Glazing firms set more and more curved panes on building sites, often where no crane can stand. They need a walk-behind glazing robot: a battery-driven vacuum lifter on wheels, led by one person, that picks up a curved pane, carries it over the site and holds it plumb at the opening while the fitter trims it. It works outdoors, in rain and dust, and on finished floors.

The same machine must also take the firms' flat-glass yokes. These plug into a fork 74 mm wide, on a 25 mm cross pin, and are indexed by a 16 mm pin 82 mm from it. They need two vacuum lines with DN7 couplings and a low-voltage lead for their alarm.

About 100 machines are wanted a year. It is a middle-priced professional tool: cost matters, but less than safety and upkeep.

| Need | Target or limit |
|---|---|
| Curved pane | 250 kg, radius down to 1.2 m, hollow or round |
| Reach of the pane ahead of the front axle | 250 kg at 1.2 m; 75 kg at 1.9 m |
| Height of the pane's centre | 2.3 m with 250 kg |
| Turning the pane | from flat to upright; a quarter turn each way in its plane |
| Fine sideways setting, without steering | 80 mm in all |
| Grip on an upright dry pane, after one fault in the vacuum | twice the pane's weight (EN 13155) |
| Grip after the vacuum supply fails | 5 minutes |
| Flat-glass yoke with its pane | 580 kg, close in |
| Doorway, curved-glass gear taken off | 0.95 m wide |
| Travel | 1.1 m/s; 10% ramps without a pane |
| Shift on one charge | 6 hours |
| Mass without a pane | 1,200 kg, of which 300 kg can be taken off by hand, without a crane |

# The design

**What the pane asks**

A 250 kg pane weighs 2.45 kN. With about 85 kg of gripping frame, 3.3 kN hangs on the boom. A yoke at 580 kg weighs 5.7 kN but stays close in. Three cases size the machine: tipping forward, lifting at full reach, and holding the glass after a fault.

**1. Ballast behind the front axle**

Outriggers alone would keep the machine upright, but it could not travel with a pane. So ballast sits behind the front axle. Twenty-eight 10 mm steel plates of 13.9 kg make 389 kg, centred 1.2 m back: 467 kg m. Pane and frame at 1.2 m ask about 335 × 1.2 = 402 kg m. Two solid blocks would do the same but need a crane, and plates of 20 mm, at 27.8 kg each, would need two people. The plates slide onto two rods.

**2. A boom in three tubes**

The pivot stands 1,137 mm behind the axle and 1,153 mm high. A fixed boom that reaches 1.9 m could bring 250 kg closer only by rising. Level, it would ask 250 × 1.9 + 85 × 1.7 = 620 kg m, against the ballast's 467. So the boom telescopes by 1,400 mm.

One stage would need an actuator about 1,666 mm long when shut, since a 700 mm stroke already takes 966 mm. The drawn-in boom is only 1,462 mm from pivot to head. Two stages of 700 mm fit.

The tubes are square S355, 120, 100 and 80 mm, with 5 mm walls. The inner one is worst off with a yoke: 5.7 kN × 0.86 m = 4.9 kN m on 32,900 mm³, or 149 MPa. They slide on acetal pads. The load pads are held by acetal pegs, so that no metal reaches a tube as they wear.

**3. Forces at the joints**

| Motion | Needs | Has |
|---|---|---|
| Lift, two rods | yoke, boom at 30°: 5.7 × 1.69 / 0.36 / 2 = 13 kN each, which leaves 4.7 kN m for the boom's weight; about 16 kN estimated for the pane at full reach | 20 kN each |
| Telescopes | about 9 kN estimated with dry pads | 10 kN |
| Head tilt | yoke: 5.7 × 0.47 = 2.7 kN m; pane and frame: about 1.3 kN m | 3.5 kN m near level with the boom at 32.5°; 2.8 kN m near level with the boom at 55°; 1.3 kN m with the head right down |
| Side shift | 10.6 kN × 0.15 friction = 1.6 kN, and about 4 kN more if the rear wheels scrub sideways | 7 kN |
| Drive, 10% ramp | 0.13 × 9.9 kN × 0.228 m = 293 N m | 200 N m steady, 600 N m for short |

Lifts and tilt share one type of motor and 50:1 gearing. A trapezoidal screw would give 15 kN, too little for the lifts. The tilt would miss a full yoke with it: with the boom at 30°, the most that the board allows then, and the head 35° down, the linkage's arm is 0.123 m, and 15 × 0.123 = 1.8 kN m stand against 2.7 × cos 35° = 2.2. So all three get ball screws. All actuators have load brakes.

The tilt's 20 kN put up to 28 kN on its two arched links, whose middle stands 58 mm off the line of pull. That makes 14 × 0.058 = 0.81 kN m on 3,700 mm³ in each, or about 250 MPa with the pull itself, against the 355 of S355. The two rockers take more at 20 kN with the head right down: 0.85 kN m on 3,300 mm³ in each, or about 290 MPa with the push along them.

**4. Twelve cups in two circuits**

A 200 mm cup pulls an estimated 1.7 kN at the alarm's -0.68 bar; it is sold for 1.5 kN. With friction 0.5, one circuit of six holds 6 × 1.7 × 0.5 = 5.1 kN, against 4.9 kN wanted. Five would hold 4.25 kN, so twelve is the least. The circuits alternate like a chessboard, so either one holds the pane about its middle.

Twelve ball-jointed cups would fit any curve but need twelve settings. Instead, two rows 500 mm apart each roll 15° and are clamped. A hollow pane of 1.2 m radius asks asin(250 / 1,124) = 12.9°.

**5. A hung frame, held plumb by a stay**

A hook lets the frame come off quickly, and comes out of the fork with one screw to make room for yokes. But the glass stands 0.18 m ahead of the hook, so a loaded frame would lean by about 10°. A stay 190 mm behind the hook is therefore pinned under the head: 2.45 × 0.18 / 0.19 = 2.3 kN of push. The hook then carries 5.6 kN of its 9.8 kN, and an estimated 7 kN with the pane trimmed 5° back. Hook and stay work as a parallelogram, and the head's tilt trims the pane.

**6. Laying the glass flat without a swing**

The upright pane and the parts that tilt with it put 592 N m on the frame's tilt axis. A sprung bolt alone would let it swing when drawn. So a hand crank turns a bronze worm on a steel sector, cut as part of a 75-tooth wheel. Its 4.5° lead locks at ordinary greased friction, and 90° takes 18.75 turns. A 16 mm bolt, with a hole every 15°, is the second hold.

**7. Knowing when it will tip**

The rear wheels steer under a spindle, against a spring preloaded to (69 - 55) × 103 = 1.44 kN. When they carry less than about 185 kg the chassis lifts on the spindle, and 2 mm further, at about 165 kg, a switch opens. The drive ramps to a stop, and only drawing in the telescopes works.

**8. Nudging sideways**

A slewing mast would need a large bearing under the tipping moment. Here the mast is welded to the chassis, and the chassis nose slides 100 mm on the front axle's two 40 mm shafts.

**9. Making a hundred a year**

This number does not pay for casting patterns or moulds.

- Plates and sheet: laser cut, bent where needed. S355 where heavily loaded, mostly S235 elsewhere.
- Tubes: standard hollow sections, sawn and drilled.
- Pins, hubs and spindles: turned.
- Paired lugs: welded on a mandrel, then reamed in line.
- Robot and hanger are mostly painted; head and cup frame are mostly zinc plated.
- Bought: transaxle, wheels, actuators, bearings, hook, cups, pumps, valves, batteries and drive controller. The control board is made to our own layout.

**10. Cables and hoses**

The cables and two vacuum hoses that go on past the outer boom run through closed energy chains. Plugs beyond a chain are fitted on the robot, so none has to pass it. The frame has its own battery, pump and reserves, and needs no line from the robot. Its hanger posts, welded tight, hold 0.7 l for each circuit.

**Order of assembly**

1. Weld, ream and coat the chassis, booms, head and frame; press in the bushes.
2. Fit shift shafts, axle, hood and front wheels, then steering and rear wheels.
3. Fit stabilisers, batteries and controls.
4. Pin on the outer boom and lifts; slide in the stages, face and shim their pads, and fit the telescope actuators.
5. Fit head, links, tilt actuator, chains and cables.
6. Hang the ballast and set the overload switch with a test load.
7. Build the frame on the bench, leak-test it and hook it on.

**Service**

- The pads, pegs and shims in the tube mouths are reached there; those at the rear ends need the stage drawn out of its tube.
- The worm is the wearing half of its gear; it comes out after the tilting bracket, its cross pin and its shaft.
- Cups unplug singly; their couplings close themselves.

**Check against the brief**

Three changes asked for below are still missing from the model: the switches that back the board's limits, the turning disc's brake and the switches on the stabilisers' feet. All of them hold up its release, and so do the buyer's answers on speed and on panes carried sideways.

| Target | Verdict |
|---|---|
| 250 kg, 1.2 m radius | geometry met: 1.04 m hollow; sealing to be tested |
| Reach | 250 kg at 1.35 m and 85 kg at 2.1 m estimated; to be tested with weights |
| Height | met: 2.59 m |
| Turning | angles met: 90° and 135° each way; missed for a pane gripped off centre, which can swing until the turning disc has its brake |
| Sideways | met: 100 mm, with the stabilisers' feet up; the rear wheels scrub, or are first turned across |
| Grip after one fault | not shown: 2.08 times with 1.7 kN a cup and friction 0.5, but 4.5 / 2.45 = 1.84 times with the 1.5 kN it is sold for. The maker must confirm the pull at -0.68 bar and a test the friction, or larger cups are needed |
| 5 minutes | to be tested |
| Yoke, 580 kg | fork met: 74 mm wide, with a 26 mm hole for the cross pin and 16.3 mm ones 82 mm from it; couplings and lead met; lift met by sum; tipping not shown: level and drawn in, the yoke asks 580 × 0.795 = 461 kg m, so the load left on the rear wheels has to be worked out and weighed; tilt met by sum if the load sits 0.47 m ahead of the tilt pin. The board keeps the boom at 30° or lower under a full yoke: the tightest pose, with the head 35° down, then has 20 × 0.123 = 2.5 kN m against 2.7 × cos 35° = 2.2. The tilt is to be tested over its range |
| Doorway | met: 821 mm |
| Speed | met without the curved-glass frame: 1.3 m/s with the boom level or lower and drawn in. Missed with the frame upright on the hook: the boom must then be raised to keep it off the ground, which allows 0.3 m/s. Question to the buyer: will that do? Going faster needs a brake that stops softly even without power |
| Ramp | torque met for short climbs; grip of the front wheels on wet ground to be tested |
| Shift | robot: enough by sum with new batteries, 350 W × 6 h = 2.1 of 2.88 kWh; to be tested with cold and aged ones, as is the frame's 84 Wh battery |
| Mass | met: 1,005 kg estimated, 389 kg removable |
| Plumb pane | met for a pane that faces forward, wherever the upright frame clears the ground, with the boom about 4° to 55° up |
| Rain and dust | not shown: the tub is only roofed and drained, so the ratings of the parts in it have to be settled, and the robot sprayed and dusted |
| Finished floors | not shown: the tyres' pressure on the floor has to be worked out, and their marks tested |
| Cost | not costed |

**Trade-offs and open points**

- An emergency stop with the load high could tip the robot at full speed, hence the 0.3 m/s limit. It lives in the control board's program.
- So does the limit of 5° on leaning a pinned pane back, which protects hook and stay. Neither may hang on that program alone: switches on boom and stages must cap the speed too, and a level switch on the head, bridged only by a yoke's plug, must stop lifting and tilting up. This second guard is missed so far: the switches' places, their trip points and their wiring past the board have to be worked out.
- A pane carried sideways, with the stay down, leans about 10° and can swing. This stays open: may panes travel facing forward only? If the buyer says no, the frame needs a stay for that position too.
- The rows stand 87 mm above the turning centre. The pane must be centred, or the rows moved, before it is turned. Off centre it would swing as its lock is drawn, so the turning disc needs a brake, eased by hand, that holds twice (2.45 + 0.32) × 87 = 241 N m, counting the rows' own 33 kg or so, since a pane gripped 98 mm further off centre asks as much again. Its lining, its clamp and the room for them have to be worked out.
- The stabilisers steady the machine; they do not carry it. Dragging a lowered foot with 0.5 kN puts 0.5 × 190 = 95 N m on its M16 screw, about 390 MPa, and nothing stops the drive. A switch on each foot must keep the drive and the side shift off until the foot is screwed up. This guard is missed so far: where the switch sits, and how its lead passes the arm's hinge, has to be worked out.

design.py (build123d, millimetres) builds the pieces and their assembly, and ends with product, the parts list, where each made piece names the folder of its shop programs. Its other words: bodies: what moves as one, the first standing still; joins: how the copies of a body hold; joints: a tree, each at 0 in the pose drawn; stops: copies that meet at the end of a range; loops: pins that close a linkage; couples: gears, screws, belts and cables; followers: pushed along until they touch; rolls: how it runs on the floor; springs: their two ends; cables: drawn only; order: each copy with the way it comes from, and how far; show: about six seconds of the product at work; along: threaded on before the wire is fixed; yearly: how many are made in a year; spec: the ratings, loads, sizes and flows of such a product; aside: pushed off its place meanwhile; drives: what moves each axis; tools: tool points with their payload; harnesses: wires and cables with their ends, holds and runs, cut to length. Part 1 of 8:

FILE: design.py
"""Walk-behind glazing robot with a two-stage telescopic boom, and the twelve-cup frame for curved panes on its hook."""
import math

from build123d import *


# The cut edges of plate, sheet and tube that a hand meets are broken by this much
EDGE_BREAK = 0.3

# Running gear. The front axle is at x = 0, x runs to the rear, -y is the left side.
TYRE_R, TYRE_W, TREAD_PITCHES = 228, 165, 44
RIM_SEAT_R, RIM_HALF, RIM_DISC = 102, 64, 4
WHEEL_PCD, WHEEL_PILOT = 100, 60  # 4 x 100 trailer wheel
WHEELBASE, FRONT_HALF_TRACK, REAR_HALF_TRACK = 1317, 328, 120
MOTOR_OFFSET, SADDLE_Y, SADDLE_Z, SADDLE_PITCH = 147, 182, 268, 84
STEER_LOCK, STEER_STOP_R, STEER_PEG_W = 90, 65, 16
STEER_TUBE_Z, STEER_TUBE_L, STEER_TUBE_D, SPINDLE_Z = 497, 252, 70, 488
THRUST_Z, SPRING_Z, SPRING_L, SPINDLE_DROP, UPPER_BUSH_Z = 625, 642, 55, 5, 700
SPRING_WIRE, SPRING_D, SPRING_COILS, SPRING_FREE = 7, 46, 4, 69
SPRING_POCKET_D = SPRING_D + 1
TILLER_Z, TILLER_HALF, TILLER_PIN_Z, TILLER_HEAD_AT = 770, 34, 802, (1845, 0, 1056)
TILLER_SCREWS, THROTTLE_X, SENSOR_SHELF_Z, SENSOR_Z, STRIKER_Z, NIPPLE_Z = [(1796, 1056)], 196, 862, 920, 899, 739

# Side shift
SHIFT, SHIFT_SHAFTS = 50, [(165, 200), (165, 335)]
NOSE_PLATE_Y, CARRIER_Y, CARRIER_T = 138, 208, 12
SHIFT_X, SHIFT_LUG_Z, SHIFT_PINS_Y = 180, 395, (-192, 142)
HOOD_HALF, HOOD_TOP, HOOD_FRONT, HOOD_REAR, HOOD_SKIRT, HOOD_R = 235, 508, -140, 231, 215, 235
HOOD_SCREWS, FENDER_R, FENDER_W = [(125, 464), (196, 392)], 244, 112

# Chassis
FLOOR_Z, FLOOR_T, DECK_Z, DECK_T = 160, 6, 300, 4
BULKHEAD_X, BULKHEAD_T, TUB_HALF, TUB_CORNER_X, TUB_END_X = 240, 10, 245, 777, 890
DECK_SCREWS, HANDLE_AT = [(465, 226), (745, 226)], (488, 182)
BOX_X, BOX_L, BOX_W, BOX_H, BOX_T = 338, 200, 676, 262, 3
BOX_LID_PLAY, BOX_LID_SCREW = 1.5, 12  # a side, and below the rim
BATTERY_L, BATTERY_W, BATTERY_H, BATTERY_Y, POST_PITCH = 326, 171, 220, 170, 260
ISOLATOR_AT, BOX_GROMMETS = (230, 395), [(-70, 527), (80, 527), (230, 527)]
CONTROLLER_AT, CONTACTOR_AT, FUSES_AT, PUMPS_AT = (716, 130), (478, 160), [(570, 203), (570, 128)], [(716, -90), (716, -160)]
CABLE_HOOD_AT, CABLE_HOOD_SCREWS = (750, 124), [(-40, 12), (40, 12)]
BEAM_Z, BEAM_H, BEAM_W, BEAM_END = 628, 200, 100, 1582
WEIGHT_RODS, WEIGHT_Y, WEIGHT_T, WEIGHTS = [(993, 588), (1459, 628)], 73, 10, 14
STAB_PIVOT, STAB_TUBE, STAB_L, STAB_SWING = (368, 298, 220), 50, 468, 90
LOCK_FOLDED, LOCK_SPREAD, JACK_X, JACK_Z, JACK_STEM, JACK_TRAVEL = 85, 60, 400, 132, 300, 177
LOCK_PIN_L, LANYARD_AT = 82, (56, 30)

# Mast: forward, upward and across from the boom pivot
PIVOT, MAST_LEAN, MAST_D, MAST_W, MAST_TOP = (1137, 1153), 14, 180, 120, 40
MAST_WAYS = (-800, -365)
CASE_AT, CASE_L, CASE_W, CASE_H, CASE_T = (177, -532, -43), 356, 156, 135, 1.5
LID_Z, PILLARS = CASE_H + 2, [(x, y) for x in (-66, 66) for y in (-166, 166)]
GLANDS, TOP_GLANDS = [(x, z) for z in (66, 104) for x in (-48, -16, 16, 48)], [(x, 28) for x in (-52, -22, 8, 38)]
SUPPLY_GLANDS, SUPPLY_STUDS = [(-31, 30), (-1, 30)], [(-28, -92), (-3, -92)]
BOARD_L, BOARD_W, BOARD_Y, SUPPLY_SOCKET = 264, 136, 16, (-25, 76)
BOARD_HOLES = [(x, y) for x in (-63, 63) for y in (-126, -8, 126)]
CHARGER_AT, INLET_AT, GAUGE_BLOCK_AT, GAUGE_HALF = (186, -480), (180, -630), -150, 27

# Boom: along it, above it and across from the pivot
BOOM_ANGLE, BOOM_RANGE, BOOM_AXIS, BOOM_TAIL = 32.5, (-15, 55), 170, -225
OUTER, MIDDLE, INNER, BOOM_WALL, MOUTH_ANGLE = 120, 100, 80, 5, 27
OUTER_END, MIDDLE_START, MIDDLE_END, INNER_START, INNER_END = 998, 0, 1284, 215, 1562
STROKE, DRAWN_OUT = 700, 200
# The tubes vary by a millimetre. The fitter faces the load pads to suit, and shims the other pads and the buttons to 0.4 of play
PAD_T, SLIDE_T, SHIM_T = 4.7, 4, 0.8
OUTER_PADS, MIDDLE_PADS = (982, 935, 962), (1266, 1228, 1248)  # bottom, top, sides
SLIDE_PAD_HOLES = [(0, -18), (0, 18)]
REAR_PADS, LOAD_PAD_L, SILL_T, PEG_COVER_T, PEG_COVER_SCREWS = 45, 80, 8, 3, [(-14, 0), (14, 0)]
LIFT_FOOT, LIFT_TOP, LIFT_Y, LIFT_SHUT, LIFT_STROKE = (609, 398), (438, 190), 120, 800, 500
LOWER_PINS, UPPER_PINS, TELESCOPE_SHUT = [(126, 60), (1292, 60)], [(330, 292), (1496, 292)], 966
EYE_HALF = 14.6  # half the gap for an actuator's eye
TRUNNION, TRUNNION_L, END_CAP_L, STRAP_U, ANCHOR_U = (1008, 292), 110, 12, 925, 600
TRAY_V, TRAY_FROM, TRAY_TO = 245, 230, 845
CHAIN_W, CHAIN_R, CHAIN_BEND, CHAIN_ENDS, CHAIN_TIES = -96, 60, 280, (800, 905), (25, 52)
SMALL_CHAIN_W, SMALL_CHAIN_R, SMALL_CHAIN_BEND, SMALL_CHAIN_ENDS = -52, 54, 370, (750, 580)
PIPE_D, PIPE_PITCH, BOOM_PIPES, UNION_W, VALVE_AT = 10, 24, (188, 155), -82, (-160, 262)
NOSE_PIPE_KNEE, NOSE_PIPE_FALL, PIPE_BEND, KEEPER_SCREW = (1315, 356), 24, 20, (5, 32)

# Tilt linkage and head
TILT_FOOT, TILT_ROD, TILT_SHUT, TILT_STROKE = (870, 388), (1636, 436), 598, 350
ROCKER_PIVOT, LINK_TIE = (1645, 75), (1830, 330)
ROCKER_LUG_Y = 40.5  # each welded lug has 0.5 of room toward its pin's head and toward its washer
ROCKER_PIN, ROCKER_Y, TILT_PIN, FORK_Y = (1702, 350), 52, (1862, 95), 72
HEAD_PITCH, TILT_RANGE, HEAD_TUBE, HEAD_FACE, HEAD_PIN = 5, (-75, 45), 140, 78, (69, 123)
INDEX_R, YOKE_CENTRE, YOKE_R, YOKE_HOLE_R, YOKE_Y, HOOK_HOLE = 88, 187, 100, 82, 37, -45
HUB_L, FRAME_HUB_L, FRAME_HUB_D = 52, 70, 110
BUSH_FLANGE, HEAD_END_PLAY, HEAD_SHOULDER_D, SPINDLE_WASHER_T = 3, 0.4, 76, 6
HEAD_JOURNAL_L = HUB_L + 2 * BUSH_FLANGE + HEAD_END_PLAY
HOOK_R, LATCH_PIVOT = 30, (-8, 22)

# Hanging frame: along the rows, away from the pane, and up from the floor
FRAME_YAW, FRAME_TURN, BAIL_Z, BAIL_R, BAIL_D = -22, 135, 2048, 55, 16
POST_X, POST_Y, POST_FROM, POST_TO, LEG_X, LEG_T, QUADRANT_X = 215, 40, 1465, 2030, 145, 30, 116
FRAME_TILT_Z, FRAME_Z, TILT_LOCK_R, TILT_STOP_R, TURN_LOCK_R = 1340, 1275, 100, 64, 135
TILT_BOLT_TRAVEL, HEAD_COLLAR_L, TURN_COLLAR_L = 20, 11.5, 7.5
# The stay that holds the loaded frame plumb: its foot on the hanger, its length, its cheeks, the gap between them and its pin's travel
STAY_Y, STAY_Z, STAY_L, STAY_W, STAY_T, STAY_GAP, STAY_PIN_TRAVEL = 190, 2010, 135, 30, 6, 13, 40
STAY_SWING = (-1, 200)  # from hanging down
# The worm gear of the frame's tilt; places along the worm are measured from above the tilt axis toward the crank
TILT_MODULE, SECTOR_TEETH, SECTOR_T, SECTOR_X, PRESSURE_ANGLE, WORM_BACKLASH = 3, 75, 20, -92, 20, 0.3
WORM_D, WORM_FROM, WORM_TO, WORM_FACE_D, WORM_CHAMFER, WORM_HUB_D, WORM_HUB_END, WORM_BORE = 38, -18.5, 21.5, 30, 5, 28, 33, 16
WORM_LUGS, WORM_LUG_W, WORM_LUG_H, WORM_LUG_T, WORM_PINS, WORM_PIN_D = (-32, 35), 40, 55, 12, (27, 155), 5
CRANK_AT, CRANK_HUB_L, CRANK_R = 147, 26, 140
SPINDLE_COVER_SCREWS = [(x, y) for x in (-38, 38) for y in (-38, 38)]
UNION_SCREW_Z, ROW_HOLES = -11, (-337, -250, -163, 163, 250, 337)
VACUUM_BOX_Z, VACUUM_BOX_SCREWS = 1898, [(x, z) for x in (-179, 179) for z in (1820, 1975)]
FRAME_SWITCH_AT, FRAME_SOCKET_AT, FRAME_ALARM_AT, METER_FUSE_AT = (50, 88), (122, 84), (8, 88), (-70, 6, 62)
FRAME_PUMP_AT, FRAME_VALVE_AT = (-75, 1595), (122, 1612)
LADDER_Y, UPRIGHT_X, UPRIGHT_L, RUNG_Z, GUIDE_X, MANIFOLD_X, PORT_PITCH, COUPLING_L = -24, 485, 770, 90, 392, (-163, -208), 35, 50
GUIDE_Y, GUIDE_TIE = LADDER_Y + 27.5, RUNG_Z + 13
RUNG_BRIDGES = [(-200, 1), (345, 1), (395, 1), (-400, -1)]  # along the rung, and the upper or the lower one
ROW_Y, ROWS_Z, ROW_HALF, JOURNAL_L, ROW_BEARING_D, ARM_END = -100, (1612, 1112), 429, 130, 84, 790
JOURNAL_D, ROW_ROLL, ROW_CLAMP_R = 76, 15, 58
VACUUM_BOX_GLANDS, PUMP_PORTS, VALVE_PORTS, RESERVE_Z, FILTER_X, METER_X = (20, 88, 156), (-80, -42), (20, 58), 1715, -42, 49
HANDLE_DROP, MANIFOLD_SCREWS, JOURNAL_SCREWS = 190, [(-17, 4), (17, 4)], [(0, -32), (32, 0), (0, 32), (-32, 0)]
CUP_D, CUPS_X, CUP_PORT_R = 200, (-690, -327, -109, 109, 327, 690), 50

# Catalogue parts of the steering
GREASE_NIPPLE_D = 6  # thread, major diameter
GREASE_NIPPLE_DEEP = 5.5  # length of the thread
GREASE_NIPPLE_AF = 7  # hexagon, across flats
GREASE_NIPPLE_BODY = 3  # height of the hexagon
GREASE_NIPPLE_ANGLE = 0  # the head's lean from the thread's axis
GREASE_NIPPLE_Z = 3  # height at which the head's axis leaves the thread's
GREASE_NIPPLE_OUT = 0  # along the head's axis to its foot
GREASE_NIPPLE_HEAD = 6.5  # diameter of the head's bead, which the coupler grips
THRUST_BALL_BEARING_BORE = 30  # bore of the shaft washer
THRUST_BALL_BEARING_OD = 47  # outside diameter of the housing washer
THRUST_BALL_BEARING_H = 11  # height
THRUST_BALL_BEARING_HB = 32  # bore of the housing washer, clear of the shaft
THRUST_BALL_BEARING_R = 0.6  # smallest corner radius of the washers
THRUST_BALL_BEARING_BALL = 6.35  # ball diameter
THRUST_BALL_BEARING_N = 17  # balls


def leaning(x, z, angle):
    """A link's frame at (x, 0, z): X forward and raised by angle, Y upward, Z to the right side."""
    return Pos(x, 0, z) * Rot(0, angle, 0) * Plane((0, 0, 0), (-1, 0, 0), (0, 1, 0)).location


def spot(frame, x=0, y=0, z=0):
    """A point of a frame."""
    return tuple((frame * Pos(x, y, z)).position)


def way(frame, x=0, y=0, z=0):
    """A direction of a frame."""
    return tuple(Vector(spot(frame, x, y, z)) - frame.position)


def polar(radius, angle, centre=(0, 0)):
    return centre[0] + radius * math.cos(math.radians(angle)), centre[1] + radius * math.sin(math.radians(angle))


def facing(point, z_dir, x_dir=None):
    return Plane(origin=point, z_dir=z_dir, x_dir=x_dir).location


def both(frame, inner, thickness, at=(0, 0)):
    """The places of two like plates, one on each side of a frame's middle plane."""
    return [frame * Pos(*at, -inner - thickness), frame * Pos(*at, inner)]


def outward(frame, half, at=(0, 0)):
    """Two places back to back, one on each side of a frame's middle plane."""
    return [frame * Pos(*at, -half) * FLIP, frame * Pos(*at, half)]


def aimed(foot, tip, pin):
    """An actuator's frame: X from its foot to its rod's eye, Z along its pins."""
    return facing(foot, pin, Vector(tip) - Vector(foot))


def mast_x(z, forward=0):
    """Where a line of the mast, so far ahead of its middle, passes the height z."""
    return PIVOT[0] + (z - PIVOT[1]) * math.tan(math.radians(MAST_LEAN)) - forward / math.cos(math.radians(MAST_LEAN))


def round_boom(places, half, loaded=-1, lean=MOUTH_ANGLE):
    """Four places facing out of a boom tube: the loaded face (below at a mouth, above at a rear end), the one opposite, and both sides."""
    first, opposite, side = places
    return [facing((u, BOOM_AXIS + v * half, w * half), (0, v, w), polar(1, lean * abs(w)))
            for u, v, w in ((first, loaded, 0), (opposite, -loaded, 0), (side, 0, -1), (side, 0, 1))]


def pad_fixings(tube):
    """The two holes of the load pad for a sliding tube of this size."""
    return [(0, s * (tube / 2 - 20)) for s in SIDES]


def bridge(frame, point, normal, along):
    """The place of a tie bridge that stands on a face, in line with the cable."""
    return frame * facing(point, Vector(along).cross(Vector(normal)), along)


def nose_pipe(offset, end):
    """The corners of a vacuum pipe on the nose, so far above the middle of the pair."""
    fall = math.radians(NOSE_PIPE_FALL)
    u, v = NOSE_PIPE_KNEE[0] + offset * math.tan(fall / 2), NOSE_PIPE_KNEE[1] + offset
    return [(1100, v, CHAIN_W), (u, v, CHAIN_W), (end, v - (end - u) * math.tan(fall), CHAIN_W), (end, 50, CHAIN_W)]


UP, DOWN, LEFT, RIGHT, FRONT, REAR = (0, 0, 1), (0, 0, -1), (0, -1, 0), (0, 1, 0), (-1, 0, 0), (1, 0, 0)
SIDES, FLIP = (-1, 1), Rot(180, 0, 0)
SIDE, CROSS = Plane.XZ.location, Plane.YZ.location
TUB_Z, DECK_TOP = FLOOR_Z + FLOOR_T, DECK_Z + DECK_T
BOX = Pos(BOX_X, 0, DECK_TOP)
BATTERIES = [BOX * Pos(0, s * BATTERY_Y) for s in SIDES]
PUMPS = [Pos(*at, TUB_Z) * Rot(0, 0, 180) for at in PUMPS_AT]
ISOLATOR = CROSS * Pos(*ISOLATOR_AT, BOX_X + BOX_L / 2)
FLOOR_SCREWS = [(x + s * 72, y) for x, y in (CONTROLLER_AT, *PUMPS_AT) for s in SIDES] + [(CONTACTOR_AT[0], CONTACTOR_AT[1] + s * 38) for s in SIDES]
FLOOR_SCREWS += [(x, y + s * 22) for x, y in FUSES_AT for s in SIDES]
CABLE_HOODS = [Pos(CABLE_HOOD_AT[0], s * CABLE_HOOD_AT[1], DECK_TOP) * Rot(0, 0, 90 - 90 * s) for s in SIDES]
CONTROLLER_STUDS, CONTACTOR_STUDS, FUSE_STUDS = [(-45, -39), (-45, -13), (-45, 13), (-45, 39), (20, 13)], [(0, -15), (0, 15)], [(-15, 0), (15, 0)]
CHARGER_SCREWS = [(CHARGER_AT[0], CHARGER_AT[1] + s * 99) for s in SIDES] + [(INLET_AT[0] + s * 36, INLET_AT[1] + 9) for s in SIDES]
STAB_LUG = [(-78, STAB_PIVOT[1] - TUB_HALF), (-42, -44, 10), (-18, -LOCK_SPREAD - 22, 20), (18, -LOCK_SPREAD - 22, 20)]
STEER = Pos(WHEELBASE, 0, 0)
STEER_TUBE_TOP = STEER_TUBE_Z + STEER_TUBE_L
REAR_AXLE_HALF = REAR_HALF_TRACK + 62
THRUST = STEER * Pos(0, 0, THRUST_Z + THRUST_BALL_BEARING_H) * FLIP
TILLER_BUTTONS = [Pos(118, s * 58, 12) * Rot(0, 20, 0) for s in SIDES]
FRONT_WHEELS = [facing((0, s * FRONT_HALF_TRACK, TYRE_R), (0, s, 0), REAR) * Rot(0, 0, 18) for s in SIDES]
REAR_WHEELS = [facing((WHEELBASE, s * REAR_HALF_TRACK, TYRE_R), (0, s, 0), REAR) * Rot(0, 0, -25) for s in SIDES]
WHEEL_BOLTS = [polar(WHEEL_PCD / 2, 90 * k) for k in range(4)]
STABS = [Pos(STAB_PIVOT[0], s * STAB_PIVOT[1], STAB_PIVOT[2]) for s in SIDES]
MAST, BOOM = leaning(*PIVOT, MAST_LEAN), leaning(*PIVOT, BOOM_ANGLE)
# Where the vacuum hoses enter the mast, and where the cables to tiller and overload switch enter and leave it
MAST_GROMMETS = [facing((58, -975, -MAST_W / 2), DOWN), facing((MAST_D / 2, MAST_WAYS[0], 23), REAR), facing((-MAST_D / 2, MAST_WAYS[1], 0), FRONT)]
CASE = MAST * Pos(CASE_AT)
BOARD = CASE * Pos(0, BOARD_Y, 10)
CASE_GLANDS = [CASE * facing((x, s * CASE_L / 2, z), (0, s, 0), REAR) for s, row in ((-1, GLANDS), (1, TOP_GLANDS), (-1, SUPPLY_GLANDS)) for x, z in row]
PENDANT_SOCKET = CASE * Pos(CASE_W / 2, 130, 90) * CROSS
CHARGER, INLET = (MAST * Pos(*at, CASE_AT[2] - 6) * Rot(0, 180, 0) for at in (CHARGER_AT, INLET_AT))
STOP_BUTTON = CASE * facing((-35, CASE_L / 2, 72), (0, 1, 0), (0, 0, 1))
GAUGE_BLOCK = MAST * facing((-MAST_D / 2, GAUGE_BLOCK_AT, 0), (-1, 0, 0), (0, 0, 1))
GAUGE_INLETS = [GAUGE_BLOCK * Pos(s * GAUGE_HALF, 12) * FLIP for s in SIDES]
GAUGE_OUTLETS = [GAUGE_BLOCK * Pos(s * GAUGE_HALF, 40, 12.5) * Rot(-90, 0, 0) for s in SIDES]
OUTER_MOUTH, MIDDLE_MOUTH = round_boom(OUTER_PADS, OUTER / 2 - BOOM_WALL), round_boom(MIDDLE_PADS, MIDDLE / 2 - BOOM_WALL)
MIDDLE_REAR, INNER_REAR = (round_boom([start + REAR_PADS] * 3, tube / 2, 1, 0) for start, tube in ((MIDDLE_START, MIDDLE), (INNER_START, INNER)))
OUTER_PAD_SCREWS, MIDDLE_PAD_SCREWS = ([pad * Pos(at) for pad in mouth[1:] for at in SLIDE_PAD_HOLES] for mouth in (OUTER_MOUTH, MIDDLE_MOUTH))
SILLS = [BOOM * mouth[0] * Pos(0, 0, BOOM_WALL + SILL_T) for mouth in (OUTER_MOUTH, MIDDLE_MOUTH)]  # their outer faces
MIDDLE_PEGS, INNER_PEGS = ([rear[0] * Pos(at) for at in pad_fixings(tube)] for rear, tube in ((MIDDLE_REAR, MIDDLE), (INNER_REAR, INNER)))
STRAP = [(v, s * w) for s in SIDES for v, w in [(LOWER_PINS[0][1] - 24.2, 24), (BOOM_AXIS - OUTER / 2 - 1, 24), (BOOM_AXIS - OUTER / 2 - 1, 50)][::s]]
CLAMP, CLAMP_SCREWS = BOOM * Pos(TRUNNION) * Rot(-90, 0, 0), [(x, y) for x in (-42, -14, 14, 42) for y in (-28, 28)]
CHAIN, SMALL_CHAIN = BOOM * Pos(0, TRAY_V + 19, CHAIN_W), BOOM * Pos(0, TRAY_V + 14, SMALL_CHAIN_W)
PENDANT = BOOM * Pos(-135, -40, 119) * Rot(0, 0, -36) * Rot(0, -90, 0)
HEAD_ON_BOOM = Pos(*TILT_PIN) * Rot(0, 0, HEAD_PITCH - BOOM_ANGLE)
HEAD = BOOM * HEAD_ON_BOOM
HEAD_AXIS = HEAD * facing((0, 0, 0), (1, 0, 0), (0, 1, 0))
HEAD_SHOULDER = HEAD_AXIS * Pos(0, 0, HEAD_FACE + 12 + BUSH_FLANGE)
SPINDLE_WASHER = HEAD_SHOULDER * Pos(0, 0, -HEAD_JOURNAL_L - SPINDLE_WASHER_T)
LINK_PIN = spot(HEAD_ON_BOOM, *HEAD_PIN)[:2]
HOOK_PIN = polar(YOKE_HOLE_R, HOOK_HOLE, (YOKE_CENTRE, 0))
HOOK_AT = spot(HEAD, *HOOK_PIN)
NOSE_DECK = BOOM * Pos(1750, 165) * Rot(0, 0, -19) * Rot(-90, 0, 0)
PIPE_CLAMPS = [Pos(*polar(run, -fall, NOSE_PIPE_KNEE)) * Rot(0, 0, -fall) for run, fall in ((-132, 0), (106, NOSE_PIPE_FALL), (428, NOSE_PIPE_FALL))]
# The boom's pipes are cranked away from the wall, to give a spanner room at their unions
UPPER_BOOM_PIPE, LOWER_BOOM_PIPE = (
    [(745, v, UNION_W), (690, v, UNION_W), (630, v, -70), (u, v, -70), (u, VALVE_AT[1], -70), (u, VALVE_AT[1], w), (*VALVE_AT, w)]
    for v, u, w in zip(BOOM_PIPES, (-45, -85), (15, -15)))
UPPER_NOSE_PIPE, LOWER_NOSE_PIPE = nose_pipe(PIPE_PITCH / 2, 1802), nose_pipe(-PIPE_PITCH / 2, 1755)
BOOM_UNIONS = [BOOM * facing(pipe[0], REAR) for pipe in (UPPER_BOOM_PIPE, LOWER_BOOM_PIPE)]
NOSE_UNIONS = [BOOM * facing(pipe[0], FRONT) for pipe in (UPPER_NOSE_PIPE, LOWER_NOSE_PIPE)]
COUPLINGS = [BOOM * facing(pipe[-1], LEFT) for pipe in (UPPER_NOSE_PIPE, LOWER_NOSE_PIPE)]
HEAD_LOCK = HEAD_AXIS * Pos(INDEX_R, 0, HEAD_FACE - HEAD_COLLAR_L) * FLIP
LIFTS = [aimed((LIFT_FOOT[0], s * LIFT_Y, LIFT_FOOT[1]), spot(BOOM, *LIFT_TOP, s * LIFT_Y), LEFT) for s in SIDES]
LIFT_OUT = math.dist(spot(LIFTS[1]), spot(BOOM, *LIFT_TOP, LIFT_Y)) - LIFT_SHUT
TELESCOPES = [BOOM * Pos(*LOWER_PINS[0]) * FLIP, BOOM * Pos(*UPPER_PINS[0])]
TILTER = BOOM * aimed((*TILT_FOOT, 0), (*TILT_ROD, 0), UP)
TILT_OUT = math.dist(TILT_FOOT, TILT_ROD) - TILT_SHUT
SHIFTER = facing((SHIFT_X, SHIFT_PINS_Y[0], SHIFT_LUG_Z + 29), UP, RIGHT)
SHIFT_SHUT = SHIFT_PINS_Y[1] - SHIFT_PINS_Y[0] - SHIFT
FRAME = Pos(HOOK_AT[0], 0, 0) * Rot(0, 0, FRAME_YAW)
FACE = FRAME * SIDE  # X along the rows, Y up, Z toward the pane
SWIVEL = FRAME * facing((0, 0, FRAME_Z), (0, 1, 0), (0, 0, 1))
HALVES = [FRAME * Pos(0, LADDER_Y, FRAME_Z) * Rot(0, turn, 0) for turn in (0, 180)]
MANIFOLDS = [half * Pos(x, 0, RUNG_Z + 40) for x, half in zip(MANIFOLD_X, HALVES)]
ROW_ENDS = [FRAME * Pos(0, ROW_Y, z) * Rot(0, turn, 0) for z in ROWS_Z for turn in (180, 0)]
JOURNALS = [end * Pos(ROW_HALF + 6, 0) * CROSS for end in ROW_ENDS]  # X toward the ladder, Z outward
CUPS = [FACE * Pos(x, z, 43 - ROW_Y) * Rot(0, 0, 180 * (z > FRAME_Z and abs(x) > ROW_HALF)) for z in ROWS_Z for x in CUPS_X]
FRAME_PUMP, FRAME_VALVE = (FRAME * Pos(x, POST_Y + 26, z) for x, z in (FRAME_PUMP_AT, FRAME_VALVE_AT))
PUMP_PLATE_SCREWS = [(x + s * half, z) for (x, z), half in ((FRAME_PUMP_AT, 105), (FRAME_VALVE_AT, 69)) for s in SIDES]
MANIFOLD_PORTS = [(k - 2.5) * PORT_PITCH for k in range(6)]
BAIL = [(-BAIL_R, 0, -30), (-BAIL_R, 0, BAIL_R), (BAIL_R, 0, BAIL_R), (BAIL_R, 0, -30)]
STAY, STAY_HALF = FRAME * Pos(0, STAY_Y, STAY_Z) * CROSS, STAY_GAP / 2 + STAY_T
STAY_EYE = spot(HEAD.inverse(), HOOK_AT[0] + STAY_Y, 0, STAY_Z + STAY_L)[:2]  # on the head, over the stay's foot when the pane faces forward
VACUUM_BOX = FRAME * Pos(0, POST_Y - 20, VACUUM_BOX_Z)
VACUUM_GLANDS = [VACUUM_BOX * Pos(x, 60, -93) * FLIP for x in VACUUM_BOX_GLANDS]
FRAME_SWITCH, FRAME_SOCKET, FRAME_ALARM = (VACUUM_BOX * Pos(x, y, -93) * FLIP for x, y in (FRAME_SWITCH_AT, FRAME_SOCKET_AT, FRAME_ALARM_AT))
VACUUM_BOX_INSERTS = [(-175, 2, -35), (5, 2, -35), (23, 2, 35), (157, 2, 35), (-135, 2, 20), (-95, 2, 20), (METER_FUSE_AT[0], 2, METER_FUSE_AT[2] - 20)]
METER_FUSE = VACUUM_BOX * Pos(METER_FUSE_AT)
FRAME_TILT = FRAME * Pos(0, POST_Y, FRAME_TILT_Z) * CROSS
WORM_SLOPE = math.asin(TILT_MODULE / WORM_D)
WORM_LEAD, SECTOR_R = math.pi * TILT_MODULE / math.cos(WORM_SLOPE), TILT_MODULE * SECTOR_TEETH / 2 / math.cos(WORM_SLOPE)
WORM_ROOT_R, WORM_TIP_R = WORM_D / 2 - 1.25 * TILT_MODULE, WORM_D / 2 + TILT_MODULE
WORM_GAP = WORM_LEAD / 2 + WORM_BACKLASH - 2.5 * TILT_MODULE * math.tan(math.radians(PRESSURE_ANGLE))  # at the root
WORM = FRAME_TILT * facing((0, SECTOR_R + WORM_D / 2, SECTOR_X), (1, 0, 0), (0, -1, 0))  # X down, Z toward the crank
TILT_LOCK, TURN_LOCK = FRAME_TILT * Pos(0, TILT_LOCK_R, -LEG_X - LEG_T / 2) * FLIP, SWIVEL * Pos(TURN_LOCK_R, 0, 25 + TURN_COLLAR_L)
HANDLE_POST = HALVES[1] * Pos(0, 0, RUNG_Z + 20) * facing((0, 0, 0), REAR, UP)
# The fittings of the blue circuit and of the red one: six to the cups, and the manifold's inlet
CIRCUITS = [[*[manifold * Pos(x, -13, 25) for x in MANIFOLD_PORTS], manifold * facing((110, -13, 11), REAR)] for manifold in MANIFOLDS]
RESERVES = [FRAME * facing((s * (POST_X - 28), POST_Y, RESERVE_Z), (-s, 0, 0)) for s in SIDES]
FILTERS = [half * Pos(FILTER_X, 0, RUNG_Z - 20) for half in HALVES]
HOOK_DROP = HOOK_AT[2] - (BAIL_Z + BAIL_R - BAIL_D / 2 + HOOK_R - 9)  # from its pin to the middle of its bow
LATCH = FRAME * Pos(0, 0, HOOK_AT[2] - HOOK_DROP) * CROSS * Pos(LATCH_PIVOT)
# Welded bridges for cable ties
CHASSIS_TIES = {
    "motor": bridge(Pos(), (300, 50, 240), RIGHT, REAR),
    "shift": bridge(Pos(), (300, 50, 275), RIGHT, REAR),
    "spine": bridge(Pos(), (660, 50, 275), RIGHT, REAR),
    "charger": bridge(Pos(), (LIFT_FOOT[0], -60, DECK_Z + 70), UP, REAR),
    "beam": bridge(Pos(), (1200, -30, BEAM_Z + BEAM_H / 2), UP, REAR),
    "shelf": bridge(Pos(), (1235, 25, SENSOR_SHELF_Z), DOWN, REAR),
}
TILLER_TIES = {"tiller low": bridge(Pos(), (1410, -TILLER_HALF, 790), RIGHT, (1, 0, 0.8)),
    "tiller high": bridge(Pos(), (1680, -TILLER_HALF, 1025), RIGHT, (1, 0, 0.6))}
BOOM_TIES = {
    "cheek": bridge(BOOM, (215, 97, -OUTER / 2 - 3), UP, REAR),
    "boom low": bridge(BOOM, (566, 130, -OUTER / 2), DOWN, REAR),
    "boom high": bridge(BOOM, (783, 130, -OUTER / 2), DOWN, REAR),
    "tray": bridge(BOOM, (CHAIN_ENDS[0] + CHAIN_TIES[0], TRAY_V + 3, CHAIN_W), RIGHT, FRONT),
    "small tray": bridge(BOOM, (SMALL_CHAIN_ENDS[0] + CHAIN_TIES[0], TRAY_V + 3, SMALL_CHAIN_W), RIGHT, FRONT),
}
NOSE_TIES = {
    "bracket": bridge(BOOM, (CHAIN_ENDS[1] + CHAIN_TIES[1], TRAY_V + 3 + 2 * CHAIN_R, CHAIN_W), RIGHT, FRONT),
    "nose": bridge(BOOM, (1260, 388, -INNER / 2 - 10), DOWN, REAR),
    "nose deck": bridge(NOSE_DECK, (-120, 18, 0), UP, REAR),
}
HOSE_BRIDGES = [bridge(FRAME, (s * (ROW_HALF - 65), ROW_Y + 15, ROWS_Z[0] + 25), UP, REAR) for s in SIDES]
HOSE_BRIDGES += [bridge(FRAME, (x, LADDER_Y - 20, FRAME_Z + s * RUNG_Z), LEFT, UP) for x, s in RUNG_BRIDGES]
BOOM_TIP, BOOM_BUTT, BOOM_TOP, BOOM_BELLY = way(BOOM, 1), way(BOOM, -1), way(BOOM, 0, 1), way(BOOM, 0, -1)
MAST_FRONT, MAST_REAR, MAST_UP, MAST_DOWN = way(MAST, 1), way(MAST, -1), way(MAST, 0, 1), way(MAST, 0, -1)
HEAD_FRONT, HEAD_REAR, HEAD_UP = way(HEAD, 1), way(HEAD, -1), way(HEAD, 0, 1)
ROW_RIGHT, ROW_LEFT, PANE_SIDE, PUMP_SIDE = way(FRAME, 1), way(FRAME, -1), way(FRAME, 0, -1), way(FRAME, 0, 1)


# ---- Sketches and features that many pieces share


def outline(*corners):
    """A flat face through corners (x, y) or (x, y, radius)."""
    points, stops = [Vector(c[:2]) for c in corners], []
    for k, corner in enumerate(corners):
        here = points[k]
        if len(corner) < 3:
            stops.append([here])
            continue
        back, on = (points[k - 1] - here).normalized(), (points[(k + 1) % len(points)] - here).normalized()
        half = math.radians(back.get_angle(on)) / 2
        leg, crown = corner[2] / math.tan(half), corner[2] / math.sin(half) - corner[2]
        stops.append([here + back * leg, here + (back + on).normalized() * crown, here + on * leg])
    edges = []
    for before, stop in zip(stops[-1:] + stops, stops):
        if (stop[0] - before[-1]).length > 1e-6:
            edges.append(Edge.make_line(before[-1], stop[0]))
        if len(stop) == 3:
            edges.append(Edge.make_three_point_arc(*stop))
    face = Face(Wire(edges))
    return face if face.normal_at().Z > 0 else -face


def panel(x0, x1, y0, y1, radius=0):
    """A rectangle between its edges."""
    return outline(*[(x, y, radius) if radius else (x, y) for x, y in ((x0, y0), (x1, y0), (x1, y1), (x0, y1))])


def hollow_section(w, h, wall, at=(0, 0, 0)):
    """A cold-formed hollow section (EN 10219) across X, w along Y and h along Z."""
    outer = panel(-w / 2, w / 2, -h / 2, h / 2, 2 * wall)
    inner = panel(wall - w / 2, w / 2 - wall, wall - h / 2, h / 2 - wall, wall)
    return Pos(at) * CROSS * Face(outer.outer_wire(), [inner.outer_wire()])


def half_section(*corners):
    """The section (radius, z) of a round piece, to revolve about Z."""
    return SIDE * outline(*corners)


def ring_section(bore_d, outer_d, length, edge=0.5):
    """The section of a sleeve with its four edges broken."""
    a, b = bore_d / 2, outer_d / 2
    return half_section((a, edge), (a + edge, 0), (b - edge, 0), (b, edge), (b, length - edge),
                        (b - edge, length), (a + edge, length), (a, length - edge))


def folded(thickness, *corners):
    """The section of a bent sheet along its middle line; each bend is (x, y, inner radius)."""
    points = [Vector(c[:2]) for c in corners]
    normals = [Vector(UP).cross(b - a).normalized() for a, b in zip(points, points[1:])]
    faces = {1: [], -1: []}
    for corner, point, before, after in zip(corners, points, normals[:1] + normals, normals + normals[-1:]):
        for side, face in faces.items():
            x, y, _ = point + (before + after) * (side * thickness / 2 / (1 + before.dot(after)))
            face.append((x, y, corner[2] + thickness * (side * before.cross(after).Z < 0)) if len(corner) > 2 else (x, y))
    return outline(*faces[1], *reversed(faces[-1]))


def channel(width, height, thickness, radius):
    """The section of a bent U by its outside sizes, its back on y = 0."""
    x, y = (width - thickness) / 2, thickness / 2
    return folded(thickness, (-x, height), (-x, y, radius), (x, y, radius), (x, height))


def cut_edges(sheet, thickness):
    """Where the outline and the windows of a flat or bent sheet meet its two skins."""
    skins, cuts = set(), set()
    for face in sheet.faces():
        narrow = 2 * face.area < thickness * sum(edge.length for edge in face.edges())
        (cuts if narrow else skins).update(face.edges())
    return [edge for edge in sheet.edges() if edge in skins and edge in cuts and not edge.is_closed]


def sawn_edges(tube):
    """The rims of both ends of a tube that lies along X."""
    ends = tube.faces().filter_by(GeomType.PLANE).filter_by(lambda face: abs(face.normal_at().X) > 0.5)
    return ends.edges()


def holes(d, *places):
    """Through holes along Z."""
    with Locations(*places):
        Cylinder(d / 2, 2000, mode=Mode.SUBTRACT)


def boss(d, start, along, length, mode=Mode.ADD):
    """A cylinder from a point along a direction."""
    with Locations(facing(start, along)):
        Cylinder(d / 2, length, align=(Align.CENTER, Align.CENTER, Align.MIN), mode=mode)


def drilled(d, start, along, depth):
    """A hole from a point on a face."""
    boss(d, start, along, depth, Mode.SUBTRACT)


def wall_holes(d, places, side):
    """Holes through a boom's wall, from places inside it (side 1) or outside it (side -1)."""
    for place in places:
        drilled(d, spot(place), way(place, z=side), BOOM_WALL)


def block(x0, x1, y0, y1, z0, z1, radius=0, mode=Mode.ADD):
    """A box between its faces, with all edges rounded."""
    box = Solid.make_box(x1 - x0, y1 - y0, z1 - z0, Plane((x0, y0, z0)))
    add(box.fillet(radius, box.edges()) if radius else box, mode=mode)


def studs(d, top, places):
    """Terminal studs, each on its collar."""
    for x, y in places:
        boss(2 * d, (x, y, top), UP, 6)
        boss(d, (x, y, top), UP, 16)


def hexagon(across_flats, z=0):
    return Pos(0, 0, z) * outline(*[polar(across_flats / math.sqrt(3), 60 * k) for k in range(6)])


def arc_slot(radius, start, span, width):
    """A curved slot about the origin, between the centres of its round ends."""
    with BuildSketch() as slot:
        SlotArc(Edge.make_three_point_arc(*[polar(radius, start + span * k / 2) for k in range(3)]), width)
    return slot.sketch


def pipe_line(points, radius):
    """The middle line of a bent pipe or rod."""
    with BuildLine() as line:
        FilletPolyline(*points, radius=radius)
    return line.wire()


def pipe_section(points, d, wall=0):
    """The section at the start of such a line."""
    with BuildSketch(Plane(origin=points[0], z_dir=Vector(points[1]) - Vector(points[0]))) as section:
        Circle(d / 2)
        if wall:
            Circle(d / 2 - wall, mode=Mode.SUBTRACT)
    return section.sketch


# ---- Standard parts

HEX_HEADS = {5: (8, 3.5), 6: (10, 4), 8: (13, 5.3), 10: (16, 6.4), 12: (18, 7.5), 16: (24, 10)}  # across flats, height
KEYS = {3: 2, 4: 2.5, 5: 3, 6: 4, 8: 5, 10: 6, 12: 8}
LOCK_NUTS = {8: (6.8, 9.2), 10: (8.4, 11.4), 12: (10.8, 14.4), 16: (14.8, 19.6)}  # hexagon's height, whole height
SHOULDER_SCREWS = {12: (10, 16, 18, 8), 16: (12, 18, 24, 10), 20: (16, 22, 30, 14)}  # thread, its length, head, its height
G18 = 9.73  # pipe thread G1/8


def make_hex_bolt(d, length):
    with BuildPart() as bolt:
        extrude(hexagon(HEX_HEADS[d][0]), HEX_HEADS[d][1])
        boss(d, (0, 0, 0), DOWN, length)
    return bolt.part


def make_cap_screw(d, length):
    with BuildPart() as screw:
        boss(1.5 * d + 1, (0, 0, 0), UP, d)
        boss(d, (0, 0, 0), DOWN, length)
        extrude(hexagon(KEYS[d] + 1, d), -d / 2, mode=Mode.SUBTRACT)
    return screw.part


def make_button_screw(d, length):
    r, high = (0.95 if d < 6 else 0.875) * d, 0.55 * d
    with BuildPart() as screw:
        revolve(half_section((0, -length), (d / 2, -length), (d / 2, 0), (r, 0), (0.9 * r, 0.4 * high), (0.45 * r, high), (0, high)), Axis.Z)
        extrude(hexagon(KEYS[d], high), -0.3 * d, mode=Mode.SUBTRACT)
    return screw.part


def make_countersunk_screw(d, length):
    with BuildPart() as screw:
        revolve(half_section((0, -length), (d / 2, -length), (d / 2, -0.62 * d), (1.12 * d, 0), (0, 0)), Axis.Z)
        extrude(hexagon(KEYS[d]), -0.4 * d, mode=Mode.SUBTRACT)
    return screw.part

def make_shoulder_screw(d, length):
    """ISO 7379, its head's underside on z = 0."""
    thread, thread_l, head, head_h = SHOULDER_SCREWS[d]
    with BuildPart() as screw:
        boss(head, (0, 0, 0), UP, head_h)
        chamfer(screw.edges().group_by(Axis.Z)[-1], 1)
        boss(d - 0.03, (0, 0, 0), DOWN, length)
        boss(thread, (0, 0, -length), DOWN, thread_l)
        extrude(hexagon(d / 2, head_h), -0.4 * d, mode=Mode.SUBTRACT)
    return screw.part


def make_lock_nut(d):
    with BuildPart() as nut:
        extrude(hexagon(HEX_HEADS[d][0]), LOCK_NUTS[d][0])
        boss(0.88 * HEX_HEADS[d][0], (0, 0, 0), UP, LOCK_NUTS[d][1])
        holes(d, (0, 0))
    return nut.part


def make_thin_nut(d, across_flats, high):
    with BuildPart() as nut:
        extrude(hexagon(across_flats), high)
        holes(d, (0, 0))
    return nut.part


def make_jam_nut(d):
    return make_thin_nut(d, HEX_HEADS[d][0], d / 2)


def make_ring(bore_d, outer_d, length):
    """A washer, a wrapped bush, a shaft seal or a ball bearing's ring."""
    with BuildPart() as ring:
        revolve(ring_section(bore_d, outer_d, length, 0.3), Axis.Z)
    return ring.part


def make_grease_nipple_nipple():
    lean = math.radians(GREASE_NIPPLE_ANGLE)
    along = (math.sin(lean), 0, math.cos(lean))
    with BuildPart() as nipple:
        Cylinder(GREASE_NIPPLE_D / 2, GREASE_NIPPLE_DEEP, align=(Align.CENTER, Align.CENTER, Align.MAX))
        chamfer(nipple.edges().group_by(Axis.Z)[0], 0.6)
        with BuildSketch():
            RegularPolygon(GREASE_NIPPLE_AF / 2, 6, major_radius=False, rotation=30)  # a flat faces +x
        extrude(amount=GREASE_NIPPLE_BODY)
        with BuildSketch(Plane(origin=(0, 0, GREASE_NIPPLE_Z), x_dir=(along[2], 0, -along[0]), z_dir=(0, -1, 0))):  # half the head
            f = GREASE_NIPPLE_OUT
            Polygon((0, 0), (3, 0), (3, f), (2.45, f + 1.4), (2.45, f + 2.8), (GREASE_NIPPLE_HEAD / 2, f + 3.8), (GREASE_NIPPLE_HEAD / 2, f + 4.9), (1.6, f + 7.5), (0, f + 7.5), align=None)
        revolve(axis=Axis((0, 0, GREASE_NIPPLE_Z), along))
        with Locations(Plane(origin=(0, 0, GREASE_NIPPLE_Z), x_dir=(along[2], 0, -along[0]), z_dir=along).offset(GREASE_NIPPLE_OUT + 7.5)):
            Cylinder(1, 1, mode=Mode.SUBTRACT)
            with Locations((0, 0, -0.9)):
                Sphere(0.9)  # the ball that closes it
        with Locations((0, 0, -GREASE_NIPPLE_DEEP)):
            Cylinder(1.25, GREASE_NIPPLE_DEEP + GREASE_NIPPLE_Z, align=(Align.CENTER, Align.CENTER, Align.MIN), mode=Mode.SUBTRACT)
    return nipple.part


def thrust_ball_bearing_helper(bore, outside):
    with BuildPart() as washer:
        Cylinder(outside / 2, (THRUST_BALL_BEARING_H - 0.55 * THRUST_BALL_BEARING_BALL) / 2, align=(Align.CENTER, Align.CENTER, Align.MIN))
        Cylinder(bore / 2, THRUST_BALL_BEARING_H, mode=Mode.SUBTRACT)
        fillet(washer.edges().filter_by(GeomType.CIRCLE).group_by(Axis.Z)[0], THRUST_BALL_BEARING_R)
        with Locations((0, 0, THRUST_BALL_BEARING_H / 2 + 0.02 * THRUST_BALL_BEARING_BALL - 0.02)):
            Torus((THRUST_BALL_BEARING_BORE + THRUST_BALL_BEARING_OD) / 4, 0.52 * THRUST_BALL_BEARING_BALL, mode=Mode.SUBTRACT)  # the groove that the balls run in
    return washer.part


def make_thrust_ball_bearing_housing_washer():
    return thrust_ball_bearing_helper(THRUST_BALL_BEARING_HB, THRUST_BALL_BEARING_OD)


def make_thrust_ball_bearing_balls():
    with BuildPart() as balls:
        Cylinder((THRUST_BALL_BEARING_BORE + THRUST_BALL_BEARING_OD) / 4 + 0.58 * THRUST_BALL_BEARING_BALL, 0.35 * THRUST_BALL_BEARING_BALL)  # the cage
        Cylinder((THRUST_BALL_BEARING_BORE + THRUST_BALL_BEARING_OD) / 4 - 0.58 * THRUST_BALL_BEARING_BALL, THRUST_BALL_BEARING_H, mode=Mode.SUBTRACT)
        with PolarLocations((THRUST_BALL_BEARING_BORE + THRUST_BALL_BEARING_OD) / 4, THRUST_BALL_BEARING_N):
            Sphere(THRUST_BALL_BEARING_BALL / 2)
    return Pos(0, 0, THRUST_BALL_BEARING_H / 2) * balls.part


def make_thrust_ball_bearing_shaft_washer():
    return Location((0, 0, THRUST_BALL_BEARING_H), (180, 0, 0)) * thrust_ball_bearing_helper(THRUST_BALL_BEARING_BORE, THRUST_BALL_BEARING_OD - 0.2)


# ---- Linear actuators: X runs from the rear pin to the rod's eye, the motor lies toward +Y, the pins along Z


def make_actuator_housing():
    """Motor, gear train, load brake and end switches in their case, with the rear eye."""
    with BuildPart() as housing:
        extrude(CROSS * Pos(0, 0, 28) * panel(-38, 108, -38, 38, 30), 62)
        extrude(CROSS * Pos(0, 0, 90) * outline((23, -38, 4), (108, -38, 30), (108, 38, 30), (23, 38, 4)), 155)
        fillet(housing.edges().group_by(Axis.X)[0], 10)
        fillet(housing.edges().group_by(Axis.X)[-1], 3)
        boss(44, (28, 68, 0), FRONT, 6)
        block(240, 253, 50, 74, -10, 10, 2)  # socket
        extrude(CROSS * Pos(0, 0, 68) * (panel(-39, 109, -39, 39, 31) - panel(-37, 107, -37, 37, 29)), 1.5, mode=Mode.SUBTRACT)  # the lid's seam
        with Locations((69, 35, 0)), GridLocations(0, 60, 1, 2):
            Box(18, 10, 79)  # its clips
        for z in (-24, 20):
            extrude(Pos(0, 0, z) * outline((237, -4, 3), (245, -4, 3), (245, 30), (222, 30)), 4)  # the fork that steadies the motor on the tube
        extrude(outline((30, -14), (30, 14), (-14, 14, 14), (-14, -14, 14)), 14, both=True)
        holes(12.2, (0, 0))
    return housing.part


def make_actuator_tube(end, stroke):
    """The ribbed profile round the screw; the nut runs from end to end of its wider bore."""
    with BuildPart() as tube:
        with BuildSketch(Plane.YZ.offset(90)):
            RectangleRounded(46, 40, 7)
            with GridLocations(20, 40, 2, 2):
                Rectangle(3, 2, mode=Mode.SUBTRACT)
        extrude(amount=end - 90)
        extrude(CROSS * Pos(0, 0, end - END_CAP_L) * (panel(-24, 24, -21, 21) - panel(-22.5, 22.5, -19.5, 19.5, 6.5)), 1, mode=Mode.SUBTRACT)  # the cap's seam
        drilled(28.2, (end, 0, 0), FRONT, 30)
        drilled(34, (end - 30, 0, 0), FRONT, stroke + 30)
    return tube.part


def make_telescope_actuator_tube(seat_at=None):
    """Shorter by its end cap. For a trunnion mount it has a seat across its top and its belly, whose shoulders take the thrust."""
    end = TELESCOPE_SHUT - 45
    with BuildPart() as tube:
        add(make_actuator_tube(end, STROKE))
        block(end - END_CAP_L, end, -24, 24, -21, 21, mode=Mode.SUBTRACT)
        if seat_at:
            with Locations((seat_at, -23), (seat_at, 23)):
                Box(TRUNNION_L + 0.2, 6, 42, mode=Mode.SUBTRACT)
    return tube.part


def make_actuator_end_cap():
    with BuildPart() as cap:
        extrude(CROSS * panel(-23, 23, -20, 20, 7), -END_CAP_L)
        chamfer(cap.edges().group_by(Axis.X)[-1], 2)
        drilled(28.2, (0, 0, 0), FRONT, END_CAP_L)
    return cap.part


def make_actuator_rod(end, stroke, shut):
    """The thrust tube with its nut and eye, drawn in."""
    with BuildPart() as rod:
        boss(33.8, (end - 60 - stroke, 0, 0), REAR, 30)
        boss(28, (end - 30 - stroke, 0, 0), REAR, shut + 45 + stroke - end)
        chamfer(rod.edges().group_by(Axis.X)[-1], 3)
        holes(12.2, (shut, 0))
    return rod.part


def make_energy_chain(bend, ends, radius, width, high, pitch):
    """A closed cable carrier, the lower run's middle on y = 0."""
    with BuildPart() as chain:
        for depth, across, mode in ((high, width, Mode.ADD), (high - 9, width - 8, Mode.SUBTRACT)):
            inside = radius - depth / 2
            extrude(folded(depth, (ends[0], 0), (bend - radius, 0, inside), (bend - radius, 2 * radius, inside), (ends[1], 2 * radius)), across / 2,
                both=True, mode=mode)
        joints = [Pos(x, y) for y, end in zip((0, 2 * radius), ends) for x in range(bend + pitch // 2, end - 30, pitch)]
        joints += [Pos(*polar(radius, angle, (bend, radius))) * Rot(0, 0, angle + 90) for angle in range(105, 270, 30)]
        with BuildSketch():
            with Locations(*joints), Locations((0, high / 2), (0, -high / 2)):
                Rectangle(pitch / 4, 6)
        extrude(amount=width, both=True, mode=Mode.SUBTRACT)
        with BuildSketch(*[Plane.XY.offset(s * width / 2) for s in SIDES]), Locations(*joints):
            Circle(high / 8)  # the links' pivots
        extrude(amount=0.8, both=True, mode=Mode.SUBTRACT)
        drilled(5, (ends[0] - 12, -high / 2, 0), RIGHT, 5)
    return chain.part


def make_axle_washer():
    with BuildPart() as washer:
        revolve(ring_section(17, 30, 6), Axis.Z)
    return washer.part


def make_end_washer():
    """Bridges the bore of a weight or a carrier plate."""
    with BuildPart() as washer:
        boss(38, (0, 0, 0), UP, 5)
        holes(13, (0, 0))
    return washer.part


# ---- Chassis


def make_tub_floor():
    half = [(BULKHEAD_X - 5, TUB_HALF + 5, 3), (TUB_CORNER_X + 3, TUB_HALF + 5, 15), (TUB_END_X + 5, 67, 10),
        (mast_x(TUB_Z, -MAST_D / 2) + 7, 67, 10)]
    with BuildPart() as floor:
        extrude(outline(*half, *[(x, -y, r) for x, y, r in reversed(half)]), FLOOR_T)
        holes(5, *FLOOR_SCREWS)
        holes(10, (300, -150), (300, 150))  # drains
    return floor.part


def make_mast():
    with BuildPart() as mast:
        extrude(hollow_section(MAST_D, MAST_W, 6, (MAST_TOP, 0, 0)), -1200)
        split(bisect_by=Plane(((TUB_Z - PIVOT[1]) / math.cos(math.radians(MAST_LEAN)), 0, 0), z_dir=polar(1, -MAST_LEAN)))
        holes(50, (0, 0))
        holes(25, spot((MAST * Rot(0, 0, 90)).inverse() * SIDE, *WEIGHT_RODS[0])[:2])
        for place in MAST_GROMMETS:
            drilled(28, spot(Rot(0, 0, -90) * place), way(Rot(0, 0, -90) * place, z=-1), 6)
        for s in SIDES:
            drilled(22, (GAUGE_BLOCK_AT + 12, MAST_D / 2, s * GAUGE_HALF), LEFT, 6)
            drilled(6, (GAUGE_BLOCK_AT + s * 28, MAST_D / 2, 0), LEFT, 6)
    return mast.part


def make_mast_cap():
    with BuildPart() as cap:
        extrude(panel(4 - MAST_D / 2, MAST_D / 2 - 4, 4 - MAST_W / 2, MAST_W / 2 - 4, 8), 4)
    return cap.part


def make_pivot_sleeve():
    with BuildPart() as sleeve:
        revolve(ring_section(34, 49.8, MAST_W + 5), Axis.Z)
    return sleeve.part


def make_spine():
    # The backbone from the bulkhead to the mast
    with BuildPart() as spine:
        extrude(hollow_section(120, 100, 5, (BULKHEAD_X + BULKHEAD_T, 0, 0)), 700)
        split(bisect_by=Plane((mast_x(DECK_Z - 60, MAST_D / 2), 0, 0), z_dir=polar(-1, -MAST_LEAN)))
        holes(6, (500, 0))
        drilled(8, (BOX_X, 60, 0), LEFT, 5)
    return spine.part


def make_bulkhead():
    with BuildPart() as bulkhead:
        extrude(panel(-TUB_HALF - 3, TUB_HALF + 3, TUB_Z, DECK_Z), BULKHEAD_T)
        holes(60, (86, 252))
    return bulkhead.part


def make_tub_wall():
    with BuildPart() as wall:
        extrude(folded(6, (BULKHEAD_X + BULKHEAD_T, TUB_HALF - 3), (TUB_CORNER_X - 2, TUB_HALF - 3, 10), (TUB_END_X - 3, MAST_W / 2 + 1.6)),
            DECK_Z - TUB_Z)
    return wall.part


def make_deck_tab():
    with BuildPart() as tab:
        extrude(outline((-20, 13), (-20, -14, 8), (20, -14, 8), (20, 13)), 6)
        holes(6, (0, 0))
    return tab.part
